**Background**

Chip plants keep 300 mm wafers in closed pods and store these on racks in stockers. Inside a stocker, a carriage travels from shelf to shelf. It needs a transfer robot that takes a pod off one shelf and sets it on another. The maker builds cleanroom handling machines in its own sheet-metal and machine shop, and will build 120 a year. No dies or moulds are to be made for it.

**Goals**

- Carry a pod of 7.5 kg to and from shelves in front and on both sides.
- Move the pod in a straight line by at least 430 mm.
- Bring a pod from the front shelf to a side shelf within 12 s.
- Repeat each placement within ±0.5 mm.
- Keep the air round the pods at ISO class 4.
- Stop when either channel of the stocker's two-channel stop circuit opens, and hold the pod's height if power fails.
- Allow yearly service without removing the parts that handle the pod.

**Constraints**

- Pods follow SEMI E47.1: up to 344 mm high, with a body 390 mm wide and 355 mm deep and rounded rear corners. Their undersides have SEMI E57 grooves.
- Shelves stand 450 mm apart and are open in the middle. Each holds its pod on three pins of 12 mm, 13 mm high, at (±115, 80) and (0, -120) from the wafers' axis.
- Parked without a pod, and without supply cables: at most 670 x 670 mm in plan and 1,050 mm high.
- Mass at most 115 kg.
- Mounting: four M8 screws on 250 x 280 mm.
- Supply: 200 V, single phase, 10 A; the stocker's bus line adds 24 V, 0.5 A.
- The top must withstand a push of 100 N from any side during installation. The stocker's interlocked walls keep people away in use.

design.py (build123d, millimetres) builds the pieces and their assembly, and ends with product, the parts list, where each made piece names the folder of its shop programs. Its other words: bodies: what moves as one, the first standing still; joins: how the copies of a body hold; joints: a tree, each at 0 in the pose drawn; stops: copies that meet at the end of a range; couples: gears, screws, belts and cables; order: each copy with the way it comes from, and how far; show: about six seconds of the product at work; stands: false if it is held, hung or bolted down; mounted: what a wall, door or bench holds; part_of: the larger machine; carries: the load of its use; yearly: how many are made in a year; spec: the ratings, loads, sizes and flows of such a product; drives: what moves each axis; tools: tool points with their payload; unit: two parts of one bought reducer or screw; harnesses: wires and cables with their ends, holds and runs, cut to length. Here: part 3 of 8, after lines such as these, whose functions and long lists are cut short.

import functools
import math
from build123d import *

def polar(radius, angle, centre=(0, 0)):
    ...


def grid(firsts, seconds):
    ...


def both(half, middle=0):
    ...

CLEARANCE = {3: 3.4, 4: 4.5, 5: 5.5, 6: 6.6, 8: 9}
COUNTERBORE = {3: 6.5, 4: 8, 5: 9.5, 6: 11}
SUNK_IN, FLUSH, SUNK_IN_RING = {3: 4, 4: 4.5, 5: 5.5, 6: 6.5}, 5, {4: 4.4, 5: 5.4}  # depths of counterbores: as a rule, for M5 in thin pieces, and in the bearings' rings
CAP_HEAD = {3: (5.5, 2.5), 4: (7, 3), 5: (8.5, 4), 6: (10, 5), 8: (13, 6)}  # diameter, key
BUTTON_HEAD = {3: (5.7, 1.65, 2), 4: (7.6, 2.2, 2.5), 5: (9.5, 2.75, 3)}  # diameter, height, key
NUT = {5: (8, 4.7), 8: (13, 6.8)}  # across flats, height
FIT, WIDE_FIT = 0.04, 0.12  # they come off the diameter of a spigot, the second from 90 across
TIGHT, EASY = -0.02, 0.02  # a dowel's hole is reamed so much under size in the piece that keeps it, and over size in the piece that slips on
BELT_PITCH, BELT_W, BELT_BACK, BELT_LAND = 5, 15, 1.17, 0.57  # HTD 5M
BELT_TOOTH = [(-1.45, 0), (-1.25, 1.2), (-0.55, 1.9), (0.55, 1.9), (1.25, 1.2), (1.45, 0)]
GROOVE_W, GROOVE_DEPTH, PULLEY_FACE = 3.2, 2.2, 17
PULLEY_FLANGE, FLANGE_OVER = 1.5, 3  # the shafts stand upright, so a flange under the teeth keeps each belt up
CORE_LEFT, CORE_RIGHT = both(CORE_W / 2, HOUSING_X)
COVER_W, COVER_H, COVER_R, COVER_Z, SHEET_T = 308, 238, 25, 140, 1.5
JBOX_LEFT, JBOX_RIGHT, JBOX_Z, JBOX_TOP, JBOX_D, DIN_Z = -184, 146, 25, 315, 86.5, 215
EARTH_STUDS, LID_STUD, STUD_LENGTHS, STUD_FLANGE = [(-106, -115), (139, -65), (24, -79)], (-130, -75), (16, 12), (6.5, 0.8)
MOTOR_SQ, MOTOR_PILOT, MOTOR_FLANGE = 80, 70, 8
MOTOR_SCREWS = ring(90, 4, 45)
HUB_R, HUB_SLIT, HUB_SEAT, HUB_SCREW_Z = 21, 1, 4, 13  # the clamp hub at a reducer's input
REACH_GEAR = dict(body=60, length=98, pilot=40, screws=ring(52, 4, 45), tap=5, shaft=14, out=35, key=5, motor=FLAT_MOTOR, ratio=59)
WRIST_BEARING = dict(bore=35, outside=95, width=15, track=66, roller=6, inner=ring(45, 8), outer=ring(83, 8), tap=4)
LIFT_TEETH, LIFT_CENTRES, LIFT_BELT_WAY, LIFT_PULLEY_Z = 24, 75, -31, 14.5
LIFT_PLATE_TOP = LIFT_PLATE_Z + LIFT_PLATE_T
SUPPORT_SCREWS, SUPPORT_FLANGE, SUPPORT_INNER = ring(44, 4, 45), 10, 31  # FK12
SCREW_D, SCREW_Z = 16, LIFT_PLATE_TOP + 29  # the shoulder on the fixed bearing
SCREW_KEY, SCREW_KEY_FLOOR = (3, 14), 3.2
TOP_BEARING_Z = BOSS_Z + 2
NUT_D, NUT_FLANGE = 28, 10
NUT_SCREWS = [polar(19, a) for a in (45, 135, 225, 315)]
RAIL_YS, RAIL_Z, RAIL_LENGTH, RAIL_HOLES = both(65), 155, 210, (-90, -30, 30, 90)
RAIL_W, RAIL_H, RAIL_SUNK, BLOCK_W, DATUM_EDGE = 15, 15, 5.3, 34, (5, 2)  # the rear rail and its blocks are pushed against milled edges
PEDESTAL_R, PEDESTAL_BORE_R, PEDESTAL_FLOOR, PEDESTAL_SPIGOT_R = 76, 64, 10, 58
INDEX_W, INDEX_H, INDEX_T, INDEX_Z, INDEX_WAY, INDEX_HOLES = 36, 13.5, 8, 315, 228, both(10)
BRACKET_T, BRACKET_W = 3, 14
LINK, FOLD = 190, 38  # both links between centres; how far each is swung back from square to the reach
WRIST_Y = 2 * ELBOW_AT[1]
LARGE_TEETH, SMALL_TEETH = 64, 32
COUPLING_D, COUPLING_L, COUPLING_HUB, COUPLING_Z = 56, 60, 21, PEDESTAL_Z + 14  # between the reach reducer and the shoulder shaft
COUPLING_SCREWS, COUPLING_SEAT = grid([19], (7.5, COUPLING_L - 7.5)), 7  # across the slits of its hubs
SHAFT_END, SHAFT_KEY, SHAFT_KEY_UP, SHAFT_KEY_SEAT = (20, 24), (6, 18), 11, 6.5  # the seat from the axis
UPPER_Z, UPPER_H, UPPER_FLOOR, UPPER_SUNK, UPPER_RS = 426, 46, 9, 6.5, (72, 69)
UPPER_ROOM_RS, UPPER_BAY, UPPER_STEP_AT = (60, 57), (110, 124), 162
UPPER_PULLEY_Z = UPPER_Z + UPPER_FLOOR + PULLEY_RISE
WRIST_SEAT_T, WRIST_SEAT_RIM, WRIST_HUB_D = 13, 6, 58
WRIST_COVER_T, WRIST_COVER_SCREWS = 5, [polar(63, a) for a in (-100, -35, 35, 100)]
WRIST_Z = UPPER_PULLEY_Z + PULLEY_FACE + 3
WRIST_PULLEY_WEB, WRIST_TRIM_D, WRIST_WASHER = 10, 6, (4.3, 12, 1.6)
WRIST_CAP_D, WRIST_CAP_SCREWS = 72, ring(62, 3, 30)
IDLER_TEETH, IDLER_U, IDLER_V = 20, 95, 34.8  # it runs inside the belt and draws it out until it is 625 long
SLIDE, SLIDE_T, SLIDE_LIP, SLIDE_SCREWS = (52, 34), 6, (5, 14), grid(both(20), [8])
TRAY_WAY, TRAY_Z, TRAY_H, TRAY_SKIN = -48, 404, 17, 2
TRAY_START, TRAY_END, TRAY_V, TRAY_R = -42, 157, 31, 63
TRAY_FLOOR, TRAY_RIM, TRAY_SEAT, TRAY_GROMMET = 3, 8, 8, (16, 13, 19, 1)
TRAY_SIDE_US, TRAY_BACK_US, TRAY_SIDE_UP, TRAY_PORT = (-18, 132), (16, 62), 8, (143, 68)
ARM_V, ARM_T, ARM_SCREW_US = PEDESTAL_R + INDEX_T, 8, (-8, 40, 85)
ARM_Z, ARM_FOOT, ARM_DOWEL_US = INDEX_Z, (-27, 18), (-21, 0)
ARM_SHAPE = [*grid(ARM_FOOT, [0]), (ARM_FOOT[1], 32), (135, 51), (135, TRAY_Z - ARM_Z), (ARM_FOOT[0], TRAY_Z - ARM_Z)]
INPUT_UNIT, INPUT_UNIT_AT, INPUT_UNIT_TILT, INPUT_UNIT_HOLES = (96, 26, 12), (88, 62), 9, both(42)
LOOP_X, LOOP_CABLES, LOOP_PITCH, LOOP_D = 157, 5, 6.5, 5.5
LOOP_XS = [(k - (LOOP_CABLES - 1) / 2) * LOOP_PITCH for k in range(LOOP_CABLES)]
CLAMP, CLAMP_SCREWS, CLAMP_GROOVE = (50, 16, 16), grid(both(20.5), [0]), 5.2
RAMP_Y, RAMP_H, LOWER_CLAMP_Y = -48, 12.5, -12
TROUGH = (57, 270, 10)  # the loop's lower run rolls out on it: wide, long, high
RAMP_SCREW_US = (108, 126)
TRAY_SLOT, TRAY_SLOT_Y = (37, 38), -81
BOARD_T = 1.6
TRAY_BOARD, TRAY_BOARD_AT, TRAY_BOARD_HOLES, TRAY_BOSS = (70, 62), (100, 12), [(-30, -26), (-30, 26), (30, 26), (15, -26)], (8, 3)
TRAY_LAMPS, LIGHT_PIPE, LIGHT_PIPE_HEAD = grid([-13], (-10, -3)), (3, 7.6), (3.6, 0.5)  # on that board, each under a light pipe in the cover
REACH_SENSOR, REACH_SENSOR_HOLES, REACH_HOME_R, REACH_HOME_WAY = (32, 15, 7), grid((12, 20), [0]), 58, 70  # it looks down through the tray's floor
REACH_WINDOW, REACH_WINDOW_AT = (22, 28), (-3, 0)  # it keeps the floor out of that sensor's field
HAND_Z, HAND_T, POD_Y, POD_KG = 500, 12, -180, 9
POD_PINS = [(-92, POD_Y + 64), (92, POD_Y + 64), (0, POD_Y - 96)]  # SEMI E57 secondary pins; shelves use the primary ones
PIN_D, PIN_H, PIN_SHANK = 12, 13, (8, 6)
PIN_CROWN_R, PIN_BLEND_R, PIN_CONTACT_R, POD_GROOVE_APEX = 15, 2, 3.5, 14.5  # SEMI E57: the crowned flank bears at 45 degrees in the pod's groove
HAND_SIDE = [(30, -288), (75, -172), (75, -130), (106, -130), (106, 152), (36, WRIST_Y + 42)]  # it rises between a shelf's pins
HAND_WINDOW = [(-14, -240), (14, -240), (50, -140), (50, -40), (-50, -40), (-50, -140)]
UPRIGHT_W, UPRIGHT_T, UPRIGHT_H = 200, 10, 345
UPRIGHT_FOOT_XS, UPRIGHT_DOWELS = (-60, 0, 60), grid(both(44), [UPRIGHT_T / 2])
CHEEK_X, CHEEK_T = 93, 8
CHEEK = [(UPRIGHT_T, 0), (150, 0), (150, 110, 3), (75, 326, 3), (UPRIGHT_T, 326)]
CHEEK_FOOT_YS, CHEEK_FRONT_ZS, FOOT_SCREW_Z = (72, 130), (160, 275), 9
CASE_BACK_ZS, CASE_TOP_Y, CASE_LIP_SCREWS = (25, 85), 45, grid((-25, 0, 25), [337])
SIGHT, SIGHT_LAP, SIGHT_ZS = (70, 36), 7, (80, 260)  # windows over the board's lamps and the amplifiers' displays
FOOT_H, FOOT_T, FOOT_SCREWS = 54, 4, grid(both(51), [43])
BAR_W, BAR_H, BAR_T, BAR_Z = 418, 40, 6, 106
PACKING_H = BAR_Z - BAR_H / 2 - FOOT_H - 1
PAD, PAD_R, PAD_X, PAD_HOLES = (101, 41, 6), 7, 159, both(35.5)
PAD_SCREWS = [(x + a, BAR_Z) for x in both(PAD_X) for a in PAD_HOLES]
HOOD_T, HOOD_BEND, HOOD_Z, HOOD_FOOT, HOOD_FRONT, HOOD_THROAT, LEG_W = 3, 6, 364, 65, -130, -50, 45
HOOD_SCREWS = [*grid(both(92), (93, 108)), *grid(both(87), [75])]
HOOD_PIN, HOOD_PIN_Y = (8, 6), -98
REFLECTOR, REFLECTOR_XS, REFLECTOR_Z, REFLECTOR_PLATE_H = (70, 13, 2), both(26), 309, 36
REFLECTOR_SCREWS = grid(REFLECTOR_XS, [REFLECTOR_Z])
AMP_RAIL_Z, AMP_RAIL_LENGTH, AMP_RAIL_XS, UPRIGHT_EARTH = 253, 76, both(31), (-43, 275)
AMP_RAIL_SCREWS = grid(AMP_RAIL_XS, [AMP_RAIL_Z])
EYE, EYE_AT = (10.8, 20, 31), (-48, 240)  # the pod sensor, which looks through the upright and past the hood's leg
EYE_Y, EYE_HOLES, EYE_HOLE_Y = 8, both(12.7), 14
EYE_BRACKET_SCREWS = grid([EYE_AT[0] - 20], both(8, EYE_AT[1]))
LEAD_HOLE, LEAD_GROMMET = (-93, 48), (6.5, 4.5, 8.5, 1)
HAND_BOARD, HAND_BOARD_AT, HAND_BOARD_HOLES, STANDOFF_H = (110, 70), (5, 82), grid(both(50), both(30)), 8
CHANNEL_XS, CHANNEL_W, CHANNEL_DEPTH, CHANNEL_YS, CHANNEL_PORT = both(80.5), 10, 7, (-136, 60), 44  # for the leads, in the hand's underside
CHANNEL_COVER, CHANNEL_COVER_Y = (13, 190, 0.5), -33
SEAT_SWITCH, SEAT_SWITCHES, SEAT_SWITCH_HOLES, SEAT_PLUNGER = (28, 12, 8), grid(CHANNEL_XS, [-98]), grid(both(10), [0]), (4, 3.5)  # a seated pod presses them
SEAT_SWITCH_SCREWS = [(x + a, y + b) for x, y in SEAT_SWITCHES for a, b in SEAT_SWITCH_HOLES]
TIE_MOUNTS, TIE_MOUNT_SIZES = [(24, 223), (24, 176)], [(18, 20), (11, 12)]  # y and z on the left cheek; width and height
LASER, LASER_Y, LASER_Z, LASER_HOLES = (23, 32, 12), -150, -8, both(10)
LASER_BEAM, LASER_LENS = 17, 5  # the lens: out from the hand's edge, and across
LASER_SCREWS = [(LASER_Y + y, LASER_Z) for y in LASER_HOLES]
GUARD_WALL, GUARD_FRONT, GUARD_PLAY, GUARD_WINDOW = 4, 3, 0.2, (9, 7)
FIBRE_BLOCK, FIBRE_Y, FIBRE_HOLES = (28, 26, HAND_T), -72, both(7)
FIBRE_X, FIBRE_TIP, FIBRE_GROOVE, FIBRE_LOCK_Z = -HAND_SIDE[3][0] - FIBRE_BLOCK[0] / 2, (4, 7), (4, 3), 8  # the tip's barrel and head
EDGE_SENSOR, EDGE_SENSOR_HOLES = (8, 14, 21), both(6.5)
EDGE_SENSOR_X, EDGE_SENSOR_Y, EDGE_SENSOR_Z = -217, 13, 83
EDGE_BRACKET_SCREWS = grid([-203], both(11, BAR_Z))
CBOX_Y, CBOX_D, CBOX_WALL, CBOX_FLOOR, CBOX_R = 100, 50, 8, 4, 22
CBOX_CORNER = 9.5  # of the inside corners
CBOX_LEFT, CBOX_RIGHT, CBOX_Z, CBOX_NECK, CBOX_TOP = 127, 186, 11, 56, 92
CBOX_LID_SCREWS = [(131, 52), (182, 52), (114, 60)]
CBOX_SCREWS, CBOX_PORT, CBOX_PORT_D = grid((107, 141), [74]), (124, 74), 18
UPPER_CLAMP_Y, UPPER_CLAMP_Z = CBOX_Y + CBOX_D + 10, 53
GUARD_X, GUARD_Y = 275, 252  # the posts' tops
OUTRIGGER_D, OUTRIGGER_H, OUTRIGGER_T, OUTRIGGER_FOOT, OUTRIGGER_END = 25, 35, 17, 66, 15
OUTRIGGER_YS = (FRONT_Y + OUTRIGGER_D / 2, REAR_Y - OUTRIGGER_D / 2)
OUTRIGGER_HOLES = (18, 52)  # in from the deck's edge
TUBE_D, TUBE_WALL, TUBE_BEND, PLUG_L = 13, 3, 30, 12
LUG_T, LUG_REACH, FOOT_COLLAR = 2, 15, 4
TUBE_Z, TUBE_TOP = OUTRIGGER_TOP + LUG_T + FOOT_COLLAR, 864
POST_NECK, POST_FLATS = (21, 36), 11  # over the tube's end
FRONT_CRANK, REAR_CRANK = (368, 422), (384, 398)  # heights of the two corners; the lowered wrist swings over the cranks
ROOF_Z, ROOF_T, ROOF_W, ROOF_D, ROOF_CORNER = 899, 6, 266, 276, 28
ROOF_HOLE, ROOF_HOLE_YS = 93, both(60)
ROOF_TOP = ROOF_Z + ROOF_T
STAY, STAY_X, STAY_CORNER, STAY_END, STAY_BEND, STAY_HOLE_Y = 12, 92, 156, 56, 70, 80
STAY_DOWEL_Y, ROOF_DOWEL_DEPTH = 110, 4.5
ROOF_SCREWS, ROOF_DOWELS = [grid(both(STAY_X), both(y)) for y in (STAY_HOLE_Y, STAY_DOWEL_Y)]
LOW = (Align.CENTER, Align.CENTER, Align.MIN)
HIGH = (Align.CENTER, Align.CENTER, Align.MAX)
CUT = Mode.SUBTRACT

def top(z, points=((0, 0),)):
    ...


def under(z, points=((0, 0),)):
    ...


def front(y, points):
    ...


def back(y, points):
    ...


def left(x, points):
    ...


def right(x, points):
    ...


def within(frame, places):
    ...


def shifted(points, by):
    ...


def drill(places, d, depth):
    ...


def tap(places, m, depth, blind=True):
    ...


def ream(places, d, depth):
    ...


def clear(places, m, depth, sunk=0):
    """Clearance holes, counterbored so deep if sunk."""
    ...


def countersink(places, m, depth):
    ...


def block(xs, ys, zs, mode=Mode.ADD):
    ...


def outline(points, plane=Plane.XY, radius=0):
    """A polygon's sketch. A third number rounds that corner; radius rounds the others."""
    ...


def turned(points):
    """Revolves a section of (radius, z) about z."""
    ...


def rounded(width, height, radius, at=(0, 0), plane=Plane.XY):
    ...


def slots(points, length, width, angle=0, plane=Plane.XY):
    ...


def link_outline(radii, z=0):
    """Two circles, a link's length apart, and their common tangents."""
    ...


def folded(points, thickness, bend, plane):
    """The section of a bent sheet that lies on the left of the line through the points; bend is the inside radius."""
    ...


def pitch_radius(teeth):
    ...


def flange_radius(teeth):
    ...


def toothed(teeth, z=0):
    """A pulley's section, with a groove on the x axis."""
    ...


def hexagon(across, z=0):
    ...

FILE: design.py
def make_wrist_pulley():
    """Its wide holes let the hand be set square, by 2.5 degrees either way, through the wrist cover."""
    height = WRIST_Z - UPPER_PULLEY_Z
    with BuildPart() as pulley:
        extrude(toothed(LARGE_TEETH), PULLEY_FACE)
        Cylinder(flange_radius(LARGE_TEETH), PULLEY_FLANGE, align=HIGH)
        Cylinder(WRIST_HUB_D / 2, height, align=LOW)
        Cylinder((WRIST_BEARING["bore"] - FIT) / 2, height + 3, align=LOW)
        drill(under(-PULLEY_FLANGE), 84, PULLEY_FLANGE + height - WRIST_PULLEY_WEB)
        drill(under(0), 24, height + 3)
        drill(top(height, WRIST_PULLEY_HOLES), WRIST_TRIM_D, height)
    return pulley.part


def make_wrist_shaft():
    height = HAND_Z - HAND_T - WRIST_Z - WRIST_BEARING["width"]
    with BuildPart() as shaft:
        Cylinder(WRIST_HUB_D / 2, height, align=LOW)
        with Locations((0, 0, -3)):
            Cylinder((WRIST_BEARING["bore"] - FIT) / 2, height + 6, align=LOW)
        drill(under(-3), 24, height + 6)
        clear(top(height, WRIST_BEARING["inner"]), 4, height)
    return shaft.part


def make_wrist_cover():
    with BuildPart() as cover:
        extrude(link_outline(UPPER_RS), WRIST_COVER_T)
        block((-LINK, UPPER_STEP_AT + 0.3), both(LINK), (0, WRIST_COVER_T), CUT)
        clear(under(0, shifted(WRIST_COVER_SCREWS, (LINK, 0))), 3, WRIST_COVER_T)
    return cover.part


# ================================================================ cable tray
def tray_outline(inset, z=0):
    radius = TRAY_R - inset
    with BuildSketch(Plane.XY.offset(z)) as sketch:
        with Locations((TRAY_END, TRAY_V)):
            Rectangle(TRAY_END - TRAY_START - inset, 2 * radius, align=(Align.MAX, Align.CENTER))
            Circle(radius)
        fillet(sketch.vertices().group_by(Axis.X)[0], max(12 - inset, 5))
    return sketch.sketch


def tray_sides(inset):
    points = grid(TRAY_SIDE_US, [TRAY_SIDE_UP])
    return front(TRAY_V - TRAY_R + inset, points) + back(TRAY_V + TRAY_R - inset, grid(TRAY_BACK_US, [TRAY_SIDE_UP]))


def reach_sensor_place():
    return Pos(*polar(REACH_HOME_R, REACH_HOME_WAY), TRAY_FLOOR) * Rot(0, 0, -90)


def input_unit_place():
    """On the front face of the tray arm, in that piece's coordinates."""
    return front(0, [INPUT_UNIT_AT])[0] * Rot(0, 0, INPUT_UNIT_TILT)


def make_tray_saddle():  # between the turntable's drum and the tray arm
    with BuildPart() as saddle:
        block(ARM_FOOT, (PEDESTAL_R - 8, ARM_V), (0, INDEX_H))
        Cylinder(PEDESTAL_R, INDEX_H, align=LOW, mode=CUT)
        clear(back(ARM_V, grid(INDEX_HOLES, [INDEX_H / 2])), 5, 2 * INDEX_T)
        ream(back(ARM_V, grid(ARM_DOWEL_US, [INDEX_H / 2])), 5 + EASY, 2 * INDEX_T)
    return saddle.part


def make_tray_arm():
    with BuildPart() as arm:
        extrude(outline([*ARM_SHAPE[:2], (*ARM_SHAPE[2], 6), *ARM_SHAPE[3:]], Plane.XZ), -ARM_T)
        countersink(back(ARM_T, grid(INDEX_HOLES, [INDEX_H / 2])), 5, ARM_T)
        ream(back(ARM_T, grid(ARM_DOWEL_US, [INDEX_H / 2])), 5 + EASY, ARM_T)
        tap(top(TRAY_Z - ARM_Z, grid(ARM_SCREW_US, [ARM_T / 2])), 4, 10)
        tap(within(input_unit_place(), top(0, grid(INPUT_UNIT_HOLES, [0]))), 3, ARM_T, blind=False)
    return arm.part


def make_tray():
    height, inset = TRAY_H - TRAY_SKIN, TRAY_SKIN + 0.05
    with BuildPart() as tray:
        extrude(tray_outline(inset), height)
        extrude(tray_outline(TRAY_SKIN + TRAY_RIM, TRAY_FLOOR), height, mode=CUT)
        clear(top(height, grid(ARM_SCREW_US, [ARM_V + ARM_T / 2])), 4, height)
        extrude(slots(grid(ARM_SCREW_US, [ARM_V + ARM_T / 2]), 20, COUNTERBORE[4], 90, Plane.XY.offset(TRAY_SEAT)), height, mode=CUT)
        tap(top(height, grid(RAMP_SCREW_US, [ARM_V + ARM_T / 2])), 4, 10)
        tap(tray_sides(inset), 3, TRAY_RIM, blind=False)
        drill(under(0, [TRAY_PORT]), TRAY_GROMMET[0], TRAY_FLOOR)
        extrude(rounded(*REACH_WINDOW, 5, REACH_WINDOW_AT, Plane(reach_sensor_place())), -TRAY_FLOOR, mode=CUT)
        tap(within(reach_sensor_place(), top(0, REACH_SENSOR_HOLES)), 3, TRAY_FLOOR, blind=False)
        with Locations(*top(TRAY_FLOOR, shifted(TRAY_BOARD_HOLES, TRAY_BOARD_AT))):
            Cylinder(TRAY_BOSS[0] / 2, TRAY_BOSS[1], align=LOW)
        tap(under(0, shifted(TRAY_BOARD_HOLES, TRAY_BOARD_AT)), 3, TRAY_FLOOR + TRAY_BOSS[1], blind=False)
    return tray.part


def board(size, holes):
    with BuildPart() as bare:
        extrude(rounded(*size, 3), BOARD_T)
        drill(under(0, holes), 3.2, BOARD_T)
    return bare.part


def make_tray_board():  # the loop, which wears, unplugs here
    return board(TRAY_BOARD, TRAY_BOARD_HOLES)


def make_tray_cover():
    with BuildPart() as cover:
        extrude(tray_outline(0), TRAY_H)
        extrude(tray_outline(TRAY_SKIN), TRAY_H - TRAY_SKIN, mode=CUT)
        extrude(rounded(*TRAY_SLOT, 4, (LOOP_X, TRAY_SLOT_Y), Plane.XY.offset(TRAY_H).rotated((0, 0, -TRAY_WAY))), -TRAY_SKIN, mode=CUT)
        clear(top(TRAY_H, grid(RAMP_SCREW_US, [ARM_V + ARM_T / 2])), 4, TRAY_SKIN)
        clear(tray_sides(0), 3, TRAY_SKIN)
        ream(light_pipe_places(), LIGHT_PIPE[0] + TIGHT, TRAY_SKIN)
    return cover.part


def light_pipe_places():
    return top(TRAY_H, shifted(TRAY_LAMPS, TRAY_BOARD_AT))


def ramp_screws(z):
    return within(Rot(0, 0, TRAY_WAY), top(z, grid(RAMP_SCREW_US, [ARM_V + ARM_T / 2])))


def make_cable_ramp():
    start, end = both(CLAMP[1] / 2, LOWER_CLAMP_Y)
    with BuildPart() as ramp:
        extrude(outline([(RAMP_Y, 0), (end, 0), (end, RAMP_H), (start - 14, RAMP_H), (RAMP_Y, 4)], Plane.YZ), CLAMP[0] / 2, both=True)
        tap(top(RAMP_H, shifted(CLAMP_SCREWS, (0, LOWER_CLAMP_Y))), 3, RAMP_H, blind=False)
        clear(within(Pos(-LOOP_X, 0, 0), ramp_screws(RAMP_H)), 4, RAMP_H, sunk=RAMP_H - 3)
    return ramp.part


def make_cable_trough():  # it is clamped on the ramp with the cables
    width, length, height = TROUGH
    with BuildPart() as trough:
        extrude(folded([(-width / 2, height), (-width / 2, 0), (width / 2, 0), (width / 2, height)], SHEET_T, SHEET_T, Plane.XZ.offset(CLAMP[1] / 2)), -length)
        clear(under(0, CLAMP_SCREWS), 3, SHEET_T)
    return trough.part


def make_cable_clamp():
    """One half; two of them squeeze the row of cables."""
    width, length, height = CLAMP
    with BuildPart() as half:
        extrude(rounded(width, length, 3), height / 2)
        drill(front(-length / 2, grid(LOOP_XS, [height / 2])), CLAMP_GROOVE, length)
        clear(under(0, CLAMP_SCREWS), 3, height)
    return half.part


# ================================================================ hand
def make_hand():
    inner, outer, (start, end), underside = HAND_SIDE[1][0], HAND_SIDE[3][0], CHANNEL_YS, Plane.XY.offset(-HAND_T)
    with BuildPart() as hand:
        extrude(outline(HAND_SIDE + [(-x, y) for x, y in HAND_SIDE[::-1]], radius=3.5), -HAND_T)
        extrude(outline(HAND_WINDOW, radius=10), -HAND_T, mode=CUT)
        drill(top(0, POD_PINS), PIN_SHANK[0], PIN_SHANK[1] + 0.5)
        ream(top(0, UPRIGHT_DOWELS), 4 + TIGHT, 8)
        tap(top(0, shifted(WRIST_CAP_SCREWS, (0, WRIST_Y))), 3, 7)
        countersink(under(-HAND_T, POD_PINS), 4, HAND_T)
        drill(top(0, [(0, WRIST_Y)]), WRIST_BEARING["bore"], HAND_T)
        clear(top(0, shifted(WRIST_BEARING["inner"], (0, WRIST_Y))), 4, HAND_T, sunk=SUNK_IN[4])
        clear(under(-HAND_T, grid(UPRIGHT_FOOT_XS, [UPRIGHT_T / 2])), 5, HAND_T, sunk=SUNK_IN[5])
        clear(under(-HAND_T, grid(both(CHEEK_X), CHEEK_FOOT_YS)), 4, HAND_T, sunk=SUNK_IN[4])
        tap(left(-inner, LASER_SCREWS) + right(inner, LASER_SCREWS), 3, 9)
        tap(left(-outer, [(FIBRE_Y + y, -HAND_T / 2) for y in FIBRE_HOLES]), 3, 7)
        extrude(slots(grid(CHANNEL_XS, [(start + end) / 2]), end - start, CHANNEL_W, 90, underside), CHANNEL_DEPTH, mode=CUT)
        extrude(slots(grid(CHANNEL_XS, [end - CHANNEL_PORT / 2]), CHANNEL_PORT, CHANNEL_W, 90, underside), HAND_T, mode=CUT)
        extrude(fibre_groove(underside), FIBRE_GROOVE[1], mode=CUT)
        for x, y in SEAT_SWITCHES:
            extrude(rounded(CHANNEL_COVER[0] + 0.5, CHANNEL_COVER[1] + 10.5, 3.2, (x, CHANNEL_COVER_Y - 5), underside), CHANNEL_COVER[2], mode=CUT)
            extrude(rounded(SEAT_SWITCH[0] + 0.4, SEAT_SWITCH[1] + 0.4, 3.2, (x, y)), -SEAT_SWITCH[2], mode=CUT)
        tap(under(-HAND_T, SEAT_SWITCH_SCREWS), 3, HAND_T, blind=False)
    return hand.part


def fibre_groove(plane):
    """A quarter turn from the fibre's tip into the left channel."""
    radius = CHANNEL_XS[0] - FIBRE_X
    with BuildSketch(plane) as sketch:
        with BuildLine(mode=Mode.PRIVATE):
            arc = CenterArc((FIBRE_X, FIBRE_Y + radius), radius, -90, 90)
        SlotArc(arc, FIBRE_GROOVE[0])
    return sketch.sketch


def make_wrist_cap():  # it shuts the hollow wrist, so that no belt dust rises behind the pod
    with BuildPart() as cap:
        Cylinder(WRIST_CAP_D / 2, SHEET_T, align=LOW)
        clear(top(SHEET_T, WRIST_CAP_SCREWS), 3, SHEET_T)
    return cap.part


def make_channel_cover():  # a strip on adhesive film, flush with the hand
    with BuildPart() as strip:
        extrude(rounded(*CHANNEL_COVER[:2], 3), CHANNEL_COVER[2])
    return strip.part


def make_pod_pin():  # SEMI E57 coupling pin
    shank, radius = (PIN_SHANK[0] - FIT / 2) / 2, PIN_D / 2
    with BuildPart() as pin:
        with BuildSketch(Plane.XZ) as section:
            Polygon((0, PIN_H), (0, -PIN_SHANK[1]), (shank, -PIN_SHANK[1]), (shank, 0), (radius, 0), (radius, PIN_H), align=None)
            with Locations(polar(-PIN_CROWN_R, 45, (PIN_CONTACT_R, POD_GROOVE_APEX - PIN_CONTACT_R))):
                Circle(PIN_CROWN_R, mode=Mode.INTERSECT)
            fillet(section.edges().filter_by(GeomType.CIRCLE).vertices(), PIN_BLEND_R)
        revolve(axis=Axis.Z)
        tap(under(-PIN_SHANK[1]), 4, 8)
    return pin.part


def make_upright():
    with BuildPart() as plate:
        block(both(UPRIGHT_W / 2), (0, UPRIGHT_T), (0, UPRIGHT_H))
        extrude(rounded(EYE[0] + 3, EYE[2] + 3, 2, EYE_AT, Plane.XZ), -UPRIGHT_T, mode=CUT)
        tap(under(0, grid(UPRIGHT_FOOT_XS, [UPRIGHT_T / 2])), 5, 12)
        ream(under(0, UPRIGHT_DOWELS), 4 + EASY, 8)
        countersink(front(0, grid(both(CHEEK_X), CHEEK_FRONT_ZS)), 4, UPRIGHT_T)
        clear(front(0, grid(both(CHEEK_X), [FOOT_SCREW_Z])), 4, UPRIGHT_T)
        tap(front(0, HOOD_SCREWS + [(0, BAR_Z)]), 5, UPRIGHT_T, blind=False)
        tap(front(0, FOOT_SCREWS + REFLECTOR_SCREWS + CASE_LIP_SCREWS + EYE_BRACKET_SCREWS), 3, UPRIGHT_T, blind=False)
        tap(front(0, AMP_RAIL_SCREWS + [UPRIGHT_EARTH]), 4, UPRIGHT_T, blind=False)
        tap(front(0, shifted(HAND_BOARD_HOLES, HAND_BOARD_AT)), 3, UPRIGHT_T, blind=False)
        drill(front(0, [LEAD_HOLE]), LEAD_GROMMET[0], UPRIGHT_T)
    return plate.part


def make_hand_board():  # it feeds the hand's sensors and gathers their signals for the loop
    return board(HAND_BOARD, HAND_BOARD_HOLES)


def cheek():
    rear, roof = CHEEK[1][0], CHEEK[-1][1]
    with BuildPart() as plate:
        extrude(outline(CHEEK, Plane.YZ), CHEEK_T / 2, both=True)
        tap(front(UPRIGHT_T, grid([0], (FOOT_SCREW_Z, *CHEEK_FRONT_ZS))), 4, 12)
        tap(under(0, grid([0], CHEEK_FOOT_YS)), 4, 11)
        tap(back(rear, grid([0], CASE_BACK_ZS)) + top(roof, [(0, CASE_TOP_Y)]), 3, 8)
    return plate.part


def make_left_cheek():
    with BuildPart() as plate:
        add(cheek())
        tap(left(-CHEEK_T / 2, TIE_MOUNTS), 3, CHEEK_T, blind=False)
        extrude(slots([(UPRIGHT_T, LEAD_HOLE[1])], 48, 10, plane=Plane.YZ), CHEEK_T, both=True, mode=CUT)  # for the edge sensor's lead
    return plate.part


def make_right_cheek():
    with BuildPart() as plate:
        add(cheek())
        clear(left(-CHEEK_T / 2, CBOX_SCREWS), 4, CHEEK_T)
        drill(left(-CHEEK_T / 2, [CBOX_PORT]), CBOX_PORT_D, CHEEK_T)
    return plate.part


def upright_cover_screws():
    rear, roof = CHEEK[1][0] + SHEET_T, CHEEK[-1][1] + SHEET_T
    return back(rear, grid(both(CHEEK_X), CASE_BACK_ZS)) + back(UPRIGHT_T + SHEET_T, CASE_LIP_SCREWS) + top(roof, grid(both(CHEEK_X), [CASE_TOP_Y]))


def sight_places():
    """On the inside of the cover's back and of its slope, with z pointing in."""
    (knee_y, knee_z, _), (brow_y, brow_z, _) = CHEEK[2:4]
    slope = (knee_y - brow_y) / (brow_z - knee_z)
    upper = front(knee_y - slope * (SIGHT_ZS[1] - knee_z), [(0, SIGHT_ZS[1])])[0] * Rot(math.degrees(math.atan(slope)), 0, 0)
    return [*front(knee_y, [(0, SIGHT_ZS[0])]), upper]


def make_sight_window():  # a clear pane on adhesive film
    with BuildPart() as pane:
        extrude(rounded(SIGHT[0] + 2 * SIGHT_LAP, SIGHT[1] + 2 * SIGHT_LAP, 5), SHEET_T)
    return pane.part


def make_upright_cover():
    (_, _), (rear, _), knee, brow, corner = CHEEK
    with BuildPart() as cover:
        extrude(folded([(UPRIGHT_T, UPRIGHT_H), corner, brow[:2], knee[:2], (rear, 1)], SHEET_T, SHEET_T, Plane.YZ), CHEEK_X + CHEEK_T / 2 + 1, both=True)
        clear(upright_cover_screws(), 3, SHEET_T)
        for place in sight_places():
            extrude(rounded(*SIGHT, 4, plane=Plane(place)), -SHEET_T, mode=CUT)
    return cover.part


def make_foot_plate():
    with BuildPart() as plate:
        extrude(rounded(UPRIGHT_W + 2, FOOT_H, 2, (0, FOOT_H / 2), Plane.XZ), FOOT_T)
        countersink(front(-FOOT_T, grid(both(CHEEK_X), [FOOT_SCREW_Z])), 4, FOOT_T)
        countersink(front(-FOOT_T, FOOT_SCREWS), 3, FOOT_T)
        drill(front(-FOOT_T, [LEAD_HOLE]), LEAD_GROMMET[0], FOOT_T)
    return plate.part


def make_packing_plate():
    with BuildPart() as plate:
        extrude(rounded(UPRIGHT_W, PACKING_H, 2, (0, FOOT_H + 0.5 + PACKING_H / 2), Plane.XZ), BAR_T)
        clear(front(-BAR_T, HOOD_SCREWS[4:]), 5, BAR_T)
    return plate.part


def make_pad_bar():
    with BuildPart() as bar:
        extrude(rounded(BAR_W, BAR_H, PAD_R, (0, BAR_Z), Plane.XZ), BAR_T)
        clear(front(-BAR_T, HOOD_SCREWS[:4]), 5, BAR_T)
        countersink(front(-BAR_T, [(0, BAR_Z)]), 5, BAR_T)
        tap(front(-BAR_T, PAD_SCREWS + EDGE_BRACKET_SCREWS), 3, BAR_T, blind=False)
    return bar.part


def make_pod_pad():
    width, height, thickness = PAD
    with BuildPart() as pad:
        extrude(rounded(width, height, PAD_R), thickness)
        countersink(top(thickness, grid(PAD_HOLES, [0])), 3, thickness)
    return pad.part


def make_pod_hood():
    """Two legs and a roof. A pod that tips forward lifts its door frame against the roof, behind the pin."""
    with BuildPart() as hood:
        extrude(folded([(-BAR_T, HOOD_FOOT), (-BAR_T, HOOD_Z + HOOD_T), (HOOD_FRONT, HOOD_Z + HOOD_T)], HOOD_T, HOOD_BEND, Plane.YZ), UPRIGHT_W / 2, both=True)
        extrude(rounded(UPRIGHT_W - 2 * LEG_W, -2 * HOOD_THROAT, 5), HOOD_Z + HOOD_T, mode=CUT)
        fillet(hood.edges().filter_by(Axis.Y).group_by(Axis.Z)[0], 4)
        clear(front(-BAR_T - HOOD_T, HOOD_SCREWS), 5, HOOD_T)
        countersink(top(HOOD_Z + HOOD_T, [(0, HOOD_PIN_Y)]), 3, HOOD_T)
    return hood.part


def make_hood_pin():
    diameter, length = HOOD_PIN
    with BuildPart() as pin:
        turned([(0, 0), (0, -length), (diameter / 2, -length, 2), (diameter / 2, 0)])
        tap(top(0), 3, length, blind=False)
    return pin.part


def make_reflector_plate():
    return plain_plate((UPRIGHT_W, REFLECTOR_PLATE_H, SHEET_T), grid(REFLECTOR_XS, [0]))


def make_eye_bracket():
    x = EYE_AT[0] - EYE[0] / 2
    with BuildPart() as bracket:
        extrude(folded([(x - 22, UPRIGHT_T), (x, UPRIGHT_T), (x, EYE_Y + EYE[1] + 2)], BRACKET_T, BRACKET_T, Plane.XY.offset(EYE_AT[1])), 18, both=True)
        clear(front(UPRIGHT_T, EYE_BRACKET_SCREWS), 3, BRACKET_T)
        tap(right(x, [(EYE_Y + EYE_HOLE_Y, EYE_AT[1] + z) for z in EYE_HOLES]), 3, BRACKET_T, blind=False)
    return bracket.part


def make_edge_bracket():
    x, low = EDGE_SENSOR_X, EDGE_SENSOR_Z - 13
    with BuildPart() as bracket:
        extrude(folded([(x, 22), (x, 0), (x + 20, 0)], BRACKET_T, BRACKET_T, Plane.XY.offset(low)), BAR_Z + 16 - low)
        clear(front(0, EDGE_BRACKET_SCREWS), 3, BRACKET_T)
        tap(left(x, [(EDGE_SENSOR_Y, EDGE_SENSOR_Z + z) for z in EDGE_SENSOR_HOLES]), 3, BRACKET_T, blind=False)
    return bracket.part


def make_fibre_block():
    """The fibre's angled tip looks up out of it."""
    (width, length, height), tip = FIBRE_BLOCK, (FIBRE_X, FIBRE_Y)
    with BuildPart() as holder:
        extrude(rounded(width, length, 3, tip), height)
        clear(left(FIBRE_X - width / 2, [(FIBRE_Y + y, HAND_T / 2) for y in FIBRE_HOLES]), 3, width, sunk=SUNK_IN[3])
        drill(under(0, [tip]), FIBRE_TIP[0] + 0.1, height)
        drill(under(0, [tip]), FIBRE_TIP[1] + 1, FIBRE_GROOVE[1])
        extrude(fibre_groove(Plane.XY), FIBRE_GROOVE[1], mode=CUT)
        tap(left(FIBRE_X - width / 2, [(FIBRE_Y, FIBRE_LOCK_Z)]), 3, width / 2, blind=False)
    return holder.part

def make_laser_guard():
    """A milled shoe round the right laser head, with a window for its lens. Its brim ends with the hand's side, to rise between a shelf's pins."""
    width, length, height = LASER
    with BuildPart() as guard:
        block((0, width + GUARD_WALL), (-length / 2 - GUARD_FRONT, length / 2), both(height / 2))
        block((0, HAND_SIDE[3][0] - HAND_SIDE[1][0]), (-length / 2 - GUARD_FRONT, length / 2), (height / 2, height / 2 + 1.5))
        extrude(rounded(2 * width, 2 * length, 1.5, (0, length / 2 - 1.5), Plane.XY.offset(height / 2 + GUARD_PLAY)), -height - GUARD_PLAY, mode=CUT)
        extrude(rounded(*GUARD_WINDOW, 1.5, (LASER_BEAM, 0), Plane.XZ), length, mode=CUT)
        clear(right(width + GUARD_WALL, grid(LASER_HOLES, [0])), 3, GUARD_WALL)
    return guard.part


def cable_box_outline(inset, y):
    root = CHEEK_X + CHEEK_T / 2
    return outline([(root + inset, CBOX_NECK + inset), (CBOX_LEFT + inset, CBOX_NECK + inset, CBOX_CORNER), (CBOX_LEFT + inset, CBOX_Z + inset), (CBOX_RIGHT - inset, CBOX_Z + inset),
                    (CBOX_RIGHT - inset, CBOX_TOP - inset, CBOX_R - inset), (root + inset, CBOX_TOP - inset)], Plane.XZ.offset(-y), radius=CBOX_CORNER if inset else 0)


def make_cable_box():
    root, ledge = CHEEK_X + CHEEK_T / 2, UPPER_CLAMP_Y - CBOX_Y
    with BuildPart() as box:
        extrude(cable_box_outline(0, 0), -CBOX_D)
        extrude(cable_box_outline(CBOX_WALL, 0), CBOX_FLOOR - CBOX_D, mode=CUT)
        block((CBOX_LEFT, CBOX_RIGHT), (CBOX_D, ledge + CLAMP[1] / 2), (UPPER_CLAMP_Z - 10, UPPER_CLAMP_Z))
        extrude(slots([(LOOP_X, UPPER_CLAMP_Z + CLAMP[2] / 2)], 38, 9, plane=Plane.XZ.offset(-CBOX_D)), CBOX_FLOOR, mode=CUT)
        tap(top(UPPER_CLAMP_Z, shifted(CLAMP_SCREWS, (LOOP_X, ledge))), 3, 10, blind=False)
        tap(front(0, CBOX_LID_SCREWS), 3, 8)
        tap(left(root, shifted(CBOX_SCREWS, (-CBOX_Y, 0))), 4, CBOX_WALL + 1, blind=False)
        drill(left(root, shifted([CBOX_PORT], (-CBOX_Y, 0))), CBOX_PORT_D, CBOX_WALL + CBOX_CORNER)
    return box.part


def make_cable_box_lid():
    with BuildPart() as lid:
        extrude(cable_box_outline(0, 0), SHEET_T)
        clear(front(-SHEET_T, CBOX_LID_SCREWS), 3, SHEET_T)
    return lid.part


# ================================================================ guard
def outrigger(overhang):
    """The post stands at the origin, overhang outside the deck's edge; the foot lies toward +x."""
    inner, soffit = overhang + OUTRIGGER_FOOT, OUTRIGGER_H - OUTRIGGER_T
    with BuildPart() as bar:
        extrude(outline([(-OUTRIGGER_END, soffit), (overhang, soffit), (overhang, 0), (inner, 0), (inner, OUTRIGGER_H), (-OUTRIGGER_END, OUTRIGGER_H)], Plane.XZ), OUTRIGGER_D / 2, both=True)
        clear(top(OUTRIGGER_H, [(overhang + x, 0) for x in OUTRIGGER_HOLES]), 6, OUTRIGGER_H, sunk=8)
        drill(top(OUTRIGGER_H), 8.2, OUTRIGGER_T)
        tap(top(OUTRIGGER_H, [(LUG_REACH, 0)]), 5, 10)
    return bar.part


def make_left_outrigger():
    return outrigger(GUARD_X + CORE_LEFT)


def make_right_outrigger():
    return outrigger(GUARD_X - CORE_RIGHT)


def post_path(offset, crank):
    return [(0, 0), (0, crank[0] - TUBE_Z), (offset, crank[1] - TUBE_Z), (offset, TUBE_TOP - TUBE_Z)]


def post(offset, crank):
    """A tube that rises from the origin and is cranked by offset along y."""
    with BuildPart() as tube:
        with BuildLine(Plane.YZ):
            FilletPolyline(*post_path(offset, crank), radius=TUBE_BEND)
        with BuildSketch():
            Circle(TUBE_D / 2)
            Circle(TUBE_D / 2 - TUBE_WALL, mode=CUT)
        sweep()
    return tube.part


def make_front_post():
    return post(-GUARD_Y - OUTRIGGER_YS[0], FRONT_CRANK)


def make_rear_post():
    return post(GUARD_Y - OUTRIGGER_YS[1], REAR_CRANK)


def make_post_foot():
    plug, stud = TUBE_D / 2 - TUBE_WALL - 0.05, LUG_T + OUTRIGGER_T + 7  # the stud is M8
    with BuildPart() as foot:
        turned([(0, -stud), (3.2, -stud), (4, 0.8 - stud), (4, 0), (TUBE_D / 2, 0), (TUBE_D / 2, FOOT_COLLAR), (plug, FOOT_COLLAR), (plug, FOOT_COLLAR + PLUG_L), (0, FOOT_COLLAR + PLUG_L)])
    return foot.part


def make_post_lug():
    """Welded under the post's foot, it keeps the crank from swinging."""
    with BuildPart() as lug:
        extrude(slots([(LUG_REACH / 2, 0)], LUG_REACH + 19, 19), LUG_T)
        drill(top(LUG_T), 8.2, LUG_T)
        clear(top(LUG_T, [(LUG_REACH, 0)]), 5, LUG_T)
    return lug.part


def make_post_head():
    plug, height = TUBE_D / 2 - TUBE_WALL - 0.05, ROOF_TOP - TUBE_TOP
    with BuildPart() as head:
        turned([(0, -PLUG_L), (plug, -PLUG_L), (plug, 0), (TUBE_D / 2, 0), (TUBE_D / 2, POST_NECK[0]), (5, POST_NECK[0] + 2), (5, POST_NECK[1]), (7.5, POST_NECK[1]), (7.5, height), (0, height)])
        for side in (-1, 1):  # spanner flats
            block(both(TUBE_D), (side * POST_FLATS / 2, side * TUBE_D), (5, 13), CUT)
        tap(top(height), 5, 10)
    return head.part


def stay_path(aside=0):
    """The corners of the stay's middle line, or of one that runs so far to its right."""
    way = (Vector(GUARD_X, GUARD_Y) - Vector(STAY_X, STAY_CORNER)).normalized()
    tip = Vector(GUARD_X, GUARD_Y) + way * 8 + Vector(way.Y, -way.X) * aside
    corner = tip - way * ((tip.X - STAY_X - aside) / way.X)
    return [(STAY_X + aside, STAY_END), (corner.X, corner.Y), (tip.X, tip.Y)]


def make_roof_stay():
    """A flat, curved bar; drawn for the rear right corner, about its middle plane, and turned over for the next."""
    with BuildPart() as stay:
        extrude(folded(stay_path(STAY / 2), STAY, STAY_BEND - STAY / 2, Plane.XY), STAY / 2, both=True)
        clear(top(STAY / 2, [(GUARD_X, GUARD_Y)]), 5, STAY)
        tap(top(STAY / 2, [(STAY_X, STAY_HOLE_Y)]), 4, STAY, blind=False)
        ream(top(STAY / 2, [(STAY_X, STAY_DOWEL_Y)]), 4 + TIGHT, STAY)
    return stay.part


def make_roof_plate():
    with BuildPart() as plate:
        with BuildSketch() as shape:
            Rectangle(ROOF_W, ROOF_D)
            chamfer(shape.vertices(), ROOF_CORNER)
        extrude(amount=ROOF_T)
        drill(top(ROOF_T, grid([0], ROOF_HOLE_YS)), ROOF_HOLE, ROOF_T)
        countersink(under(0, ROOF_SCREWS), 4, ROOF_T)
        ream(top(ROOF_T, ROOF_DOWELS), 4 + EASY, ROOF_DOWEL_DEPTH)
    return plate.part


# ================================================================ bought parts
@functools.cache
def screw(standard, m, length):
    shank = [(0, -length), (0.4 * m, -length), (m / 2, 0.1 * m - length)]
    with BuildPart() as part:
        if standard == CAP:
            (head, key), height = CAP_HEAD[m], m
            turned([*shank, (m / 2, 0), (head / 2, 0), (head / 2, 0.9 * m), (head / 2 - 0.1 * m, m), (0, m)])
        elif standard == BUTTON:
            head, height, key = BUTTON_HEAD[m]
            turned([*shank, (m / 2, 0), (head / 2, 0), (head / 2, height, 0.9 * height), (0, height)])
        else:
            key, height = BUTTON_HEAD[m][2], 0
            turned([*shank, (m / 2, -0.62 * m), (1.12 * m, 0), (0, 0)])
        extrude(hexagon(key, height), -0.45 * m, mode=CUT)
    return part.part


def sleeve(bore, outside, height):
    with BuildPart() as part:
        Cylinder(outside / 2, height, align=LOW)
        drill(under(0), bore, height)
    return part.part


def hex_nut(m):
    across, height = NUT[m]
    with BuildPart() as nut:
        extrude(hexagon(across), height)
        drill(under(0), m, height)
    return nut.part


def make_post_nut():
    with BuildPart() as nut:
        turned([(0, 0), (6.5, 0), (7.5, 0.8), (7.5, 5.6), (6.5, 6.4), (6.15, 6.4), (6.15, 16, 6.1), (0, 16)])
        extrude(hexagon(NUT[8][0]), 16, mode=Mode.INTERSECT)
        drill(under(0), 8, 9.6)
    return nut.part


def lock_nut(thread, outside, face, height):
    with BuildPart() as nut:
        turned([(thread / 2, 0), (face / 2, 0), (outside / 2, 1), (outside / 2, height), (thread / 2, height)])
        with PolarLocations(outside / 2, 4):
            Box(4, 4, height, align=LOW, mode=CUT)
    return nut.part


def parallel_key(width, length):
    with BuildPart() as key:
        extrude(slots([(0, 0)], length, width, 90, Plane.YZ), width)
    return key.part


def set_screw(m, length):
    with BuildPart() as grub:
        Cylinder(m / 2, length, align=HIGH)
        extrude(hexagon(m / 2), -m / 2, mode=CUT)
    return grub.part


@functools.cache
def dowel(d, length):
    with BuildPart() as pin:
        Cylinder(d / 2, length, align=LOW)
        chamfer(pin.edges().filter_by(GeomType.CIRCLE), d / 10)
    return pin.part


def weld_stud(length):  # ISO 13918 PT, M5
    with BuildPart() as stud:
        turned([(0, 0), (STUD_FLANGE[0] / 2, 0), (STUD_FLANGE[0] / 2, STUD_FLANGE[1]), (2.5, STUD_FLANGE[1]), (2.5, length - 0.5), (2, length), (0, length)])
    return stud.part


def buffer(size, m, stud):
    with BuildPart() as part:
        turned([(0, -stud), (m / 2, -stud), (m / 2, 0), (size[0] / 2, 0), (size[0] / 2, size[1], 1), (0, size[1])])
    return part.part


def standoff(m, across, height):
    with BuildPart() as pillar:
        extrude(hexagon(across), height)
        Cylinder(m / 2, 6, align=HIGH)
        drill(top(height), m, 2 * m)
    return pillar.part


def make_lid_pillar():
    length = JBOX_D - SHEET_T
    with BuildPart() as pillar:
        extrude(hexagon(7), length)
        drill(under(0) + top(length), 4, 8)
    return pillar.part


def plain_plate(size, holes=()):
    with BuildPart() as plate:
        extrude(rounded(size[0], size[1], 1.5), size[2])
        if holes:
            clear(under(0, holes), 3, size[2])
    return plate.part


def bearing_ring(size, which, tapped):
    """The inner or outer ring of a bolted crossed roller bearing."""
    track, reach, width, m = size["track"] / 2, size["roller"] * 0.7, size["width"], size["tap"]
    middle = width / 2
    with BuildPart() as part:
        if which == "outer":
            lip = track + 0.25
            turned([(lip, 0), (size["outside"] / 2, 0), (size["outside"] / 2, width), (lip, width), (lip, middle + reach), (lip + reach, middle), (lip, middle - reach)])
        else:
            lip = track - 0.25
            turned([(size["bore"] / 2, 0), (lip, 0), (lip, middle - reach), (track, middle - reach), (track + reach, middle), (track, middle + reach), (lip, middle + reach), (lip, width), (size["bore"] / 2, width)])
        drill(top(width, size[which]), m if tapped else CLEARANCE[m], width)
        if not tapped:
            drill(top(width, size[which]), CAP_HEAD[m][0] + 0.7, SUNK_IN_RING[m])
    return part.part


def motor_case(size):
    """Its flange's face is z = 0, the body lies below, the plugs face +y."""
    with BuildPart() as case:
        Box(MOTOR_SQ, MOTOR_SQ, size["length"] - 20, align=HIGH)
        chamfer(case.edges().filter_by(Axis.Z), 5)
        Cylinder(36, size["length"], align=HIGH)  # encoder
        Cylinder(MOTOR_PILOT / 2, 3, align=LOW)
        drill(top(-MOTOR_FLANGE, MOTOR_SCREWS), 15, size["length"])
        clear(top(0, MOTOR_SCREWS), 6, MOTOR_FLANGE)
        for up in (2, 26):
            block(both(11), (0, MOTOR_SQ / 2 + 10), (up - size["length"], up + 14 - size["length"]))
        drill(top(3), size["shaft"] + 0.2, size["length"] - 12)
    return case.part


def motor_shaft(size):
    with BuildPart() as shaft:
        with Locations((0, 0, size["out"])):
            Cylinder(size["shaft"] / 2, size["out"] + size["length"] - 16, align=HIGH)
    return shaft.part


def hub_screw(size, y, z=0):
    return back(y, [(size["motor"]["shaft"] / 2 + 4, z + HUB_SCREW_Z)])


def reducer_case(size):
    """Its output face is z = 0; the motor seats at its other end."""
    length = size["length"]
    with BuildPart() as case:
        if size["body"] <= MOTOR_SQ:
            block(both(MOTOR_SQ / 2), both(MOTOR_SQ / 2), (-length, 20 - length))
            chamfer(case.edges().filter_by(Axis.Z), 5)
        Cylinder(size["body"] / 2, length, align=HIGH)
        Cylinder(size["pilot"] / 2, 3, align=LOW)
        drill(top(0, size["screws"]), size["tap"], 14)
        drill(under(-length, MOTOR_SCREWS), 6, 12)
        drill(under(-length), MOTOR_PILOT, 5)
        drill(under(-length), 2 * HUB_R + 0.4, size["motor"]["out"] + 3)
        drill(hub_screw(size, MOTOR_SQ, -length), 10, MOTOR_SQ)  # for the key that tightens the hub
        drill(top(3), size["shaft"] + 0.2, length)
    return case.part


def reducer_shaft(size):
    radius, out, key = size["shaft"] / 2, size["out"], size["key"]
    with BuildPart() as shaft:
        with Locations((0, 0, out)):
            Cylinder(radius, out + size["length"] - size["motor"]["out"] - 2.5, align=HIGH)
        extrude(slots([(0, out - 13)], 22, key, 90, Plane.YZ), radius + 0.4 * key)
    return shaft.part


def reducer_hub(size):
    """The input's clamp hub; the motor's face is z = 0."""
    bore, out = size["motor"]["shaft"] / 2, size["motor"]["out"]
    with BuildPart() as hub:
        turned([(bore, 7), (HUB_R, 7), (HUB_R, 19), (14, 19), (14, out + 2), (0, out + 2), (0, out + 0.5), (bore, out + 0.5)])
        block((0, HUB_R), both(HUB_SLIT / 2), (0, out - 4), CUT)
        tap(hub_screw(size, 0), 5, HUB_R, blind=False)
        clear(hub_screw(size, HUB_R), 5, HUB_R, sunk=HUB_R - HUB_SEAT)
    return hub.part


def make_coupling():
    """Two keyed clamp hubs and a steel bellows, which is stiff in torsion and gives sideways."""
    radius, folds = COUPLING_D / 2, range(COUPLING_HUB, COUPLING_L - COUPLING_HUB + 1, 3)
    bellows = [(radius - (7, 1)[k % 2], z) for k, z in enumerate(folds)]
    with BuildPart() as coupling:
        for z, bore, key in ((0, REACH_GEAR["shaft"], REACH_GEAR["key"]), (folds[-1], SHAFT_END[0], SHAFT_KEY[0])):
            turned([(bore / 2, z), (radius, z), (radius, z + COUPLING_HUB), (bore / 2, z + COUPLING_HUB)])
            block((0, radius), both(HUB_SLIT / 2), (z, z + COUPLING_HUB), CUT)
            block((0, -bore / 2 - 0.4 * key - 0.4), both(key / 2), (z, z + COUPLING_HUB), CUT)
        turned(bellows + [(r - 1, z) for r, z in bellows[::-1]])
        tap(back(0, COUPLING_SCREWS), 6, radius, blind=False)
        clear(back(radius, COUPLING_SCREWS), 6, radius, sunk=radius - COUPLING_SEAT)
    return coupling.part


def stock_pulley(teeth, bore, key, flanged, hub=0):
    """Keyed, with a set screw over the key; the teeth begin at z = 0."""
    radius = pitch_radius(teeth)
    with BuildPart() as pulley:
        extrude(toothed(teeth), PULLEY_FACE)
        if flanged:
            with Locations((0, 0, -PULLEY_FLANGE), (0, 0, PULLEY_FACE)):
                Cylinder(radius + 2, PULLEY_FLANGE, align=LOW)
        if hub:
            Cylinder(20, hub, align=HIGH)
        Cylinder(bore / 2, 4 * PULLEY_FACE, mode=CUT)
        block((0, bore / 2 + 0.4 * key + 0.3), both(key / 2), both(2 * PULLEY_FACE), CUT)
        drill(right(radius, [(0, 4 - hub if hub else PULLEY_FACE / 2)]), 4, radius)
    return pulley.part


def belt_run(wheels):
    """A belt's pitch line, anticlockwise round wheels of (centre, teeth): their radii, each span's outward angle, the length on each wheel and the length up to it."""
    radii, normals, spans = [pitch_radius(teeth) for _, teeth in wheels], [], []
    for ((x0, y0), near), ((x1, y1), far) in zip(wheels, wheels[1:] + wheels[:1]):
        apart, step = math.hypot(x1 - x0, y1 - y0), pitch_radius(near - far)
        normals.append(math.degrees(math.atan2(y1 - y0, x1 - x0) - math.acos(step / apart)))
        spans.append(math.sqrt(apart**2 - step**2))
    arcs = [math.radians((normals[k] - normals[k - 1]) % 360) * radius for k, radius in enumerate(radii)]
    return radii, normals, arcs, [sum(arcs[:k]) + sum(spans[:k]) for k in range(len(wheels) + 1)]


def meshing(wheels, groove, k):
    """The angle nearest 0 at which wheel k has a groove, when the belt meshes and the first wheel has one at this angle."""
    radii, normals, _, starts = belt_run(wheels)
    tooth = math.radians(groove - normals[-1]) * radii[0]
    return math.remainder(normals[k - 1] + math.degrees((tooth - starts[k]) / radii[k]), 360 / wheels[k][1])


def belt(wheels, groove):
    """A toothed belt with a tooth in the first wheel's groove at this angle."""
    count, (radii, normals, arcs, starts) = len(wheels), belt_run(wheels)

    def point(along, outside):
        along %= starts[-1]
        k = max(i for i in range(count) if starts[i] <= along)
        round_wheel = min(along - starts[k], arcs[k])
        on_wheel = polar(radii[k] + outside, normals[k - 1] + math.degrees(round_wheel / radii[k]), wheels[k][0])
        return polar(along - starts[k] - round_wheel, normals[k] + 90, on_wheel)

    first = math.radians(groove - normals[-1]) * radii[0] % BELT_PITCH
    stations = [first + BELT_PITCH * n for n in range(round(starts[-1] / BELT_PITCH))]
    with BuildPart() as loop:
        with BuildSketch():
            with BuildLine():
                for k in range(count):
                    ThreePointArc(*[point(starts[k] + arcs[k] * share, BELT_BACK) for share in (0, 0.5, 1)])
                    Line(point(starts[k] + arcs[k], BELT_BACK), point(starts[k + 1], BELT_BACK))
            make_face()
            Polygon(*[point(at + u, -BELT_LAND - depth) for at in stations for u, depth in BELT_TOOTH], align=None, mode=CUT)
        extrude(amount=BELT_W)
    return loop.part


def make_idler_stud():
    with BuildPart() as stud:
        turned([(0, 0.5 - SLIDE_T), (3, 0.5 - SLIDE_T), (3, 0), (5.5, 0), (5.5, 2), (4, 2), (4, 17), (5.5, 17), (5.5, 19), (0, 19)])
        extrude(hexagon(4, 19), -3, mode=CUT)
    return stud.part


def make_idler_roller():
    """Its one flange keeps the belt down."""
    with BuildPart() as roller:
        extrude(toothed(IDLER_TEETH, 0.5), PULLEY_FACE)
        with Locations((0, 0, 0.5 + PULLEY_FACE)):
            Cylinder(flange_radius(IDLER_TEETH), 1, align=LOW)
        drill(under(0), 8.1, 19)
        drill(under(0) + top(19), 11.2, 2.1)
    return roller.part


def make_ball_screw():
    thread, end, journal = TOP_BEARING_Z - SCREW_Z, LIFT_PULLEY_Z - SCREW_Z, LIFT_PULLEY_Z + PULLEY_FACE - SCREW_Z
    seat = 10.01 / 2  # k6, for the top bearing
    with BuildPart() as shaft:
        turned([(0, end), (5, end), (5, journal), (6, journal), (6, 0), (SCREW_D / 2, 0), (SCREW_D / 2, thread - 1), (7, thread), (seat, thread), (seat, thread + 9), (0, thread + 9)])
        extrude(slots([(0, end + PULLEY_FACE / 2)], SCREW_KEY[1], SCREW_KEY[0], 90, Plane.YZ.offset(SCREW_KEY_FLOOR)), SCREW_KEY[0], mode=CUT)
    return shaft.part


def make_ball_nut():
    with BuildPart() as nut:
        Cylinder(24, NUT_FLANGE, align=HIGH)
        Box(40, 48, NUT_FLANGE, align=HIGH, mode=Mode.INTERSECT)
        Cylinder(NUT_D / 2, 47, align=LOW)
        drill(under(-NUT_FLANGE), SCREW_D + 0.4, 57)
        clear(top(0, NUT_SCREWS), 5, NUT_FLANGE)
        drill(front(-24, [(0, -NUT_FLANGE / 2)]), 6, 7)  # grease port
    return nut.part


def make_grease_nipple():  # DIN 71412 A, M6
    with BuildPart() as nipple:
        turned([(0, -5.5), (2.4, -5.5), (3, -4.9), (3, 3), (2.45, 4.4), (2.45, 5.8), (3.25, 6.8), (3.25, 7.9), (1.6, 10.5), (0, 10.5)])
        extrude(hexagon(7).rotate(Axis.Z, 30), 3)
        drill(top(10.5), 2, 0.5)
        with Locations((0, 0, 9.6)):
            Sphere(0.9)  # the ball that closes it
        drill(under(-5.5), 2.5, 8.5)
    return nipple.part


def make_screw_support():
    """The screw's shoulder is z = 0."""
    foot = LIFT_PLATE_TOP - SCREW_Z
    with BuildPart() as housing:
        with Locations((0, 0, foot)):
            Cylinder(27, SUPPORT_FLANGE, align=LOW)
            Box(44, 44, SUPPORT_FLANGE, align=LOW, mode=Mode.INTERSECT)
            Cylinder(18, 27, align=LOW)
        drill(under(foot), 19.9, 27)
        drill(under(foot + 5), 24.1, 16)  # the pair of angular contact bearings
        clear(under(foot, SUPPORT_SCREWS), 4, SUPPORT_FLANGE)
    return housing.part


def make_screw_support_inner():
    with BuildPart() as inner:
        Cylinder(9.9, SUPPORT_INNER, align=HIGH)
        with Locations((0, 0, LIFT_PLATE_TOP - SCREW_Z + 5)):
            Cylinder(12, 16, align=LOW)
        drill(top(0), 12, SUPPORT_INNER)
    return inner.part


def rail_section(play):
    half = [(-play, 7.5 + play), (6.8, 7.5 + play), (8.7, 5.5 + play), (10.2, 5.5 + play), (12, 7.5 + play), (15 + play, 7.5 + play)]
    return outline(half + [(x, -y) for x, y in half[::-1]])


def make_guide_rail():
    with BuildPart() as rail:
        extrude(rail_section(0), RAIL_LENGTH / 2, both=True)
        drill(right(RAIL_H, grid([0], RAIL_HOLES)), CLEARANCE[4], RAIL_H)
        drill(right(RAIL_H, grid([0], RAIL_HOLES)), 7.5, RAIL_SUNK)
    return rail.part
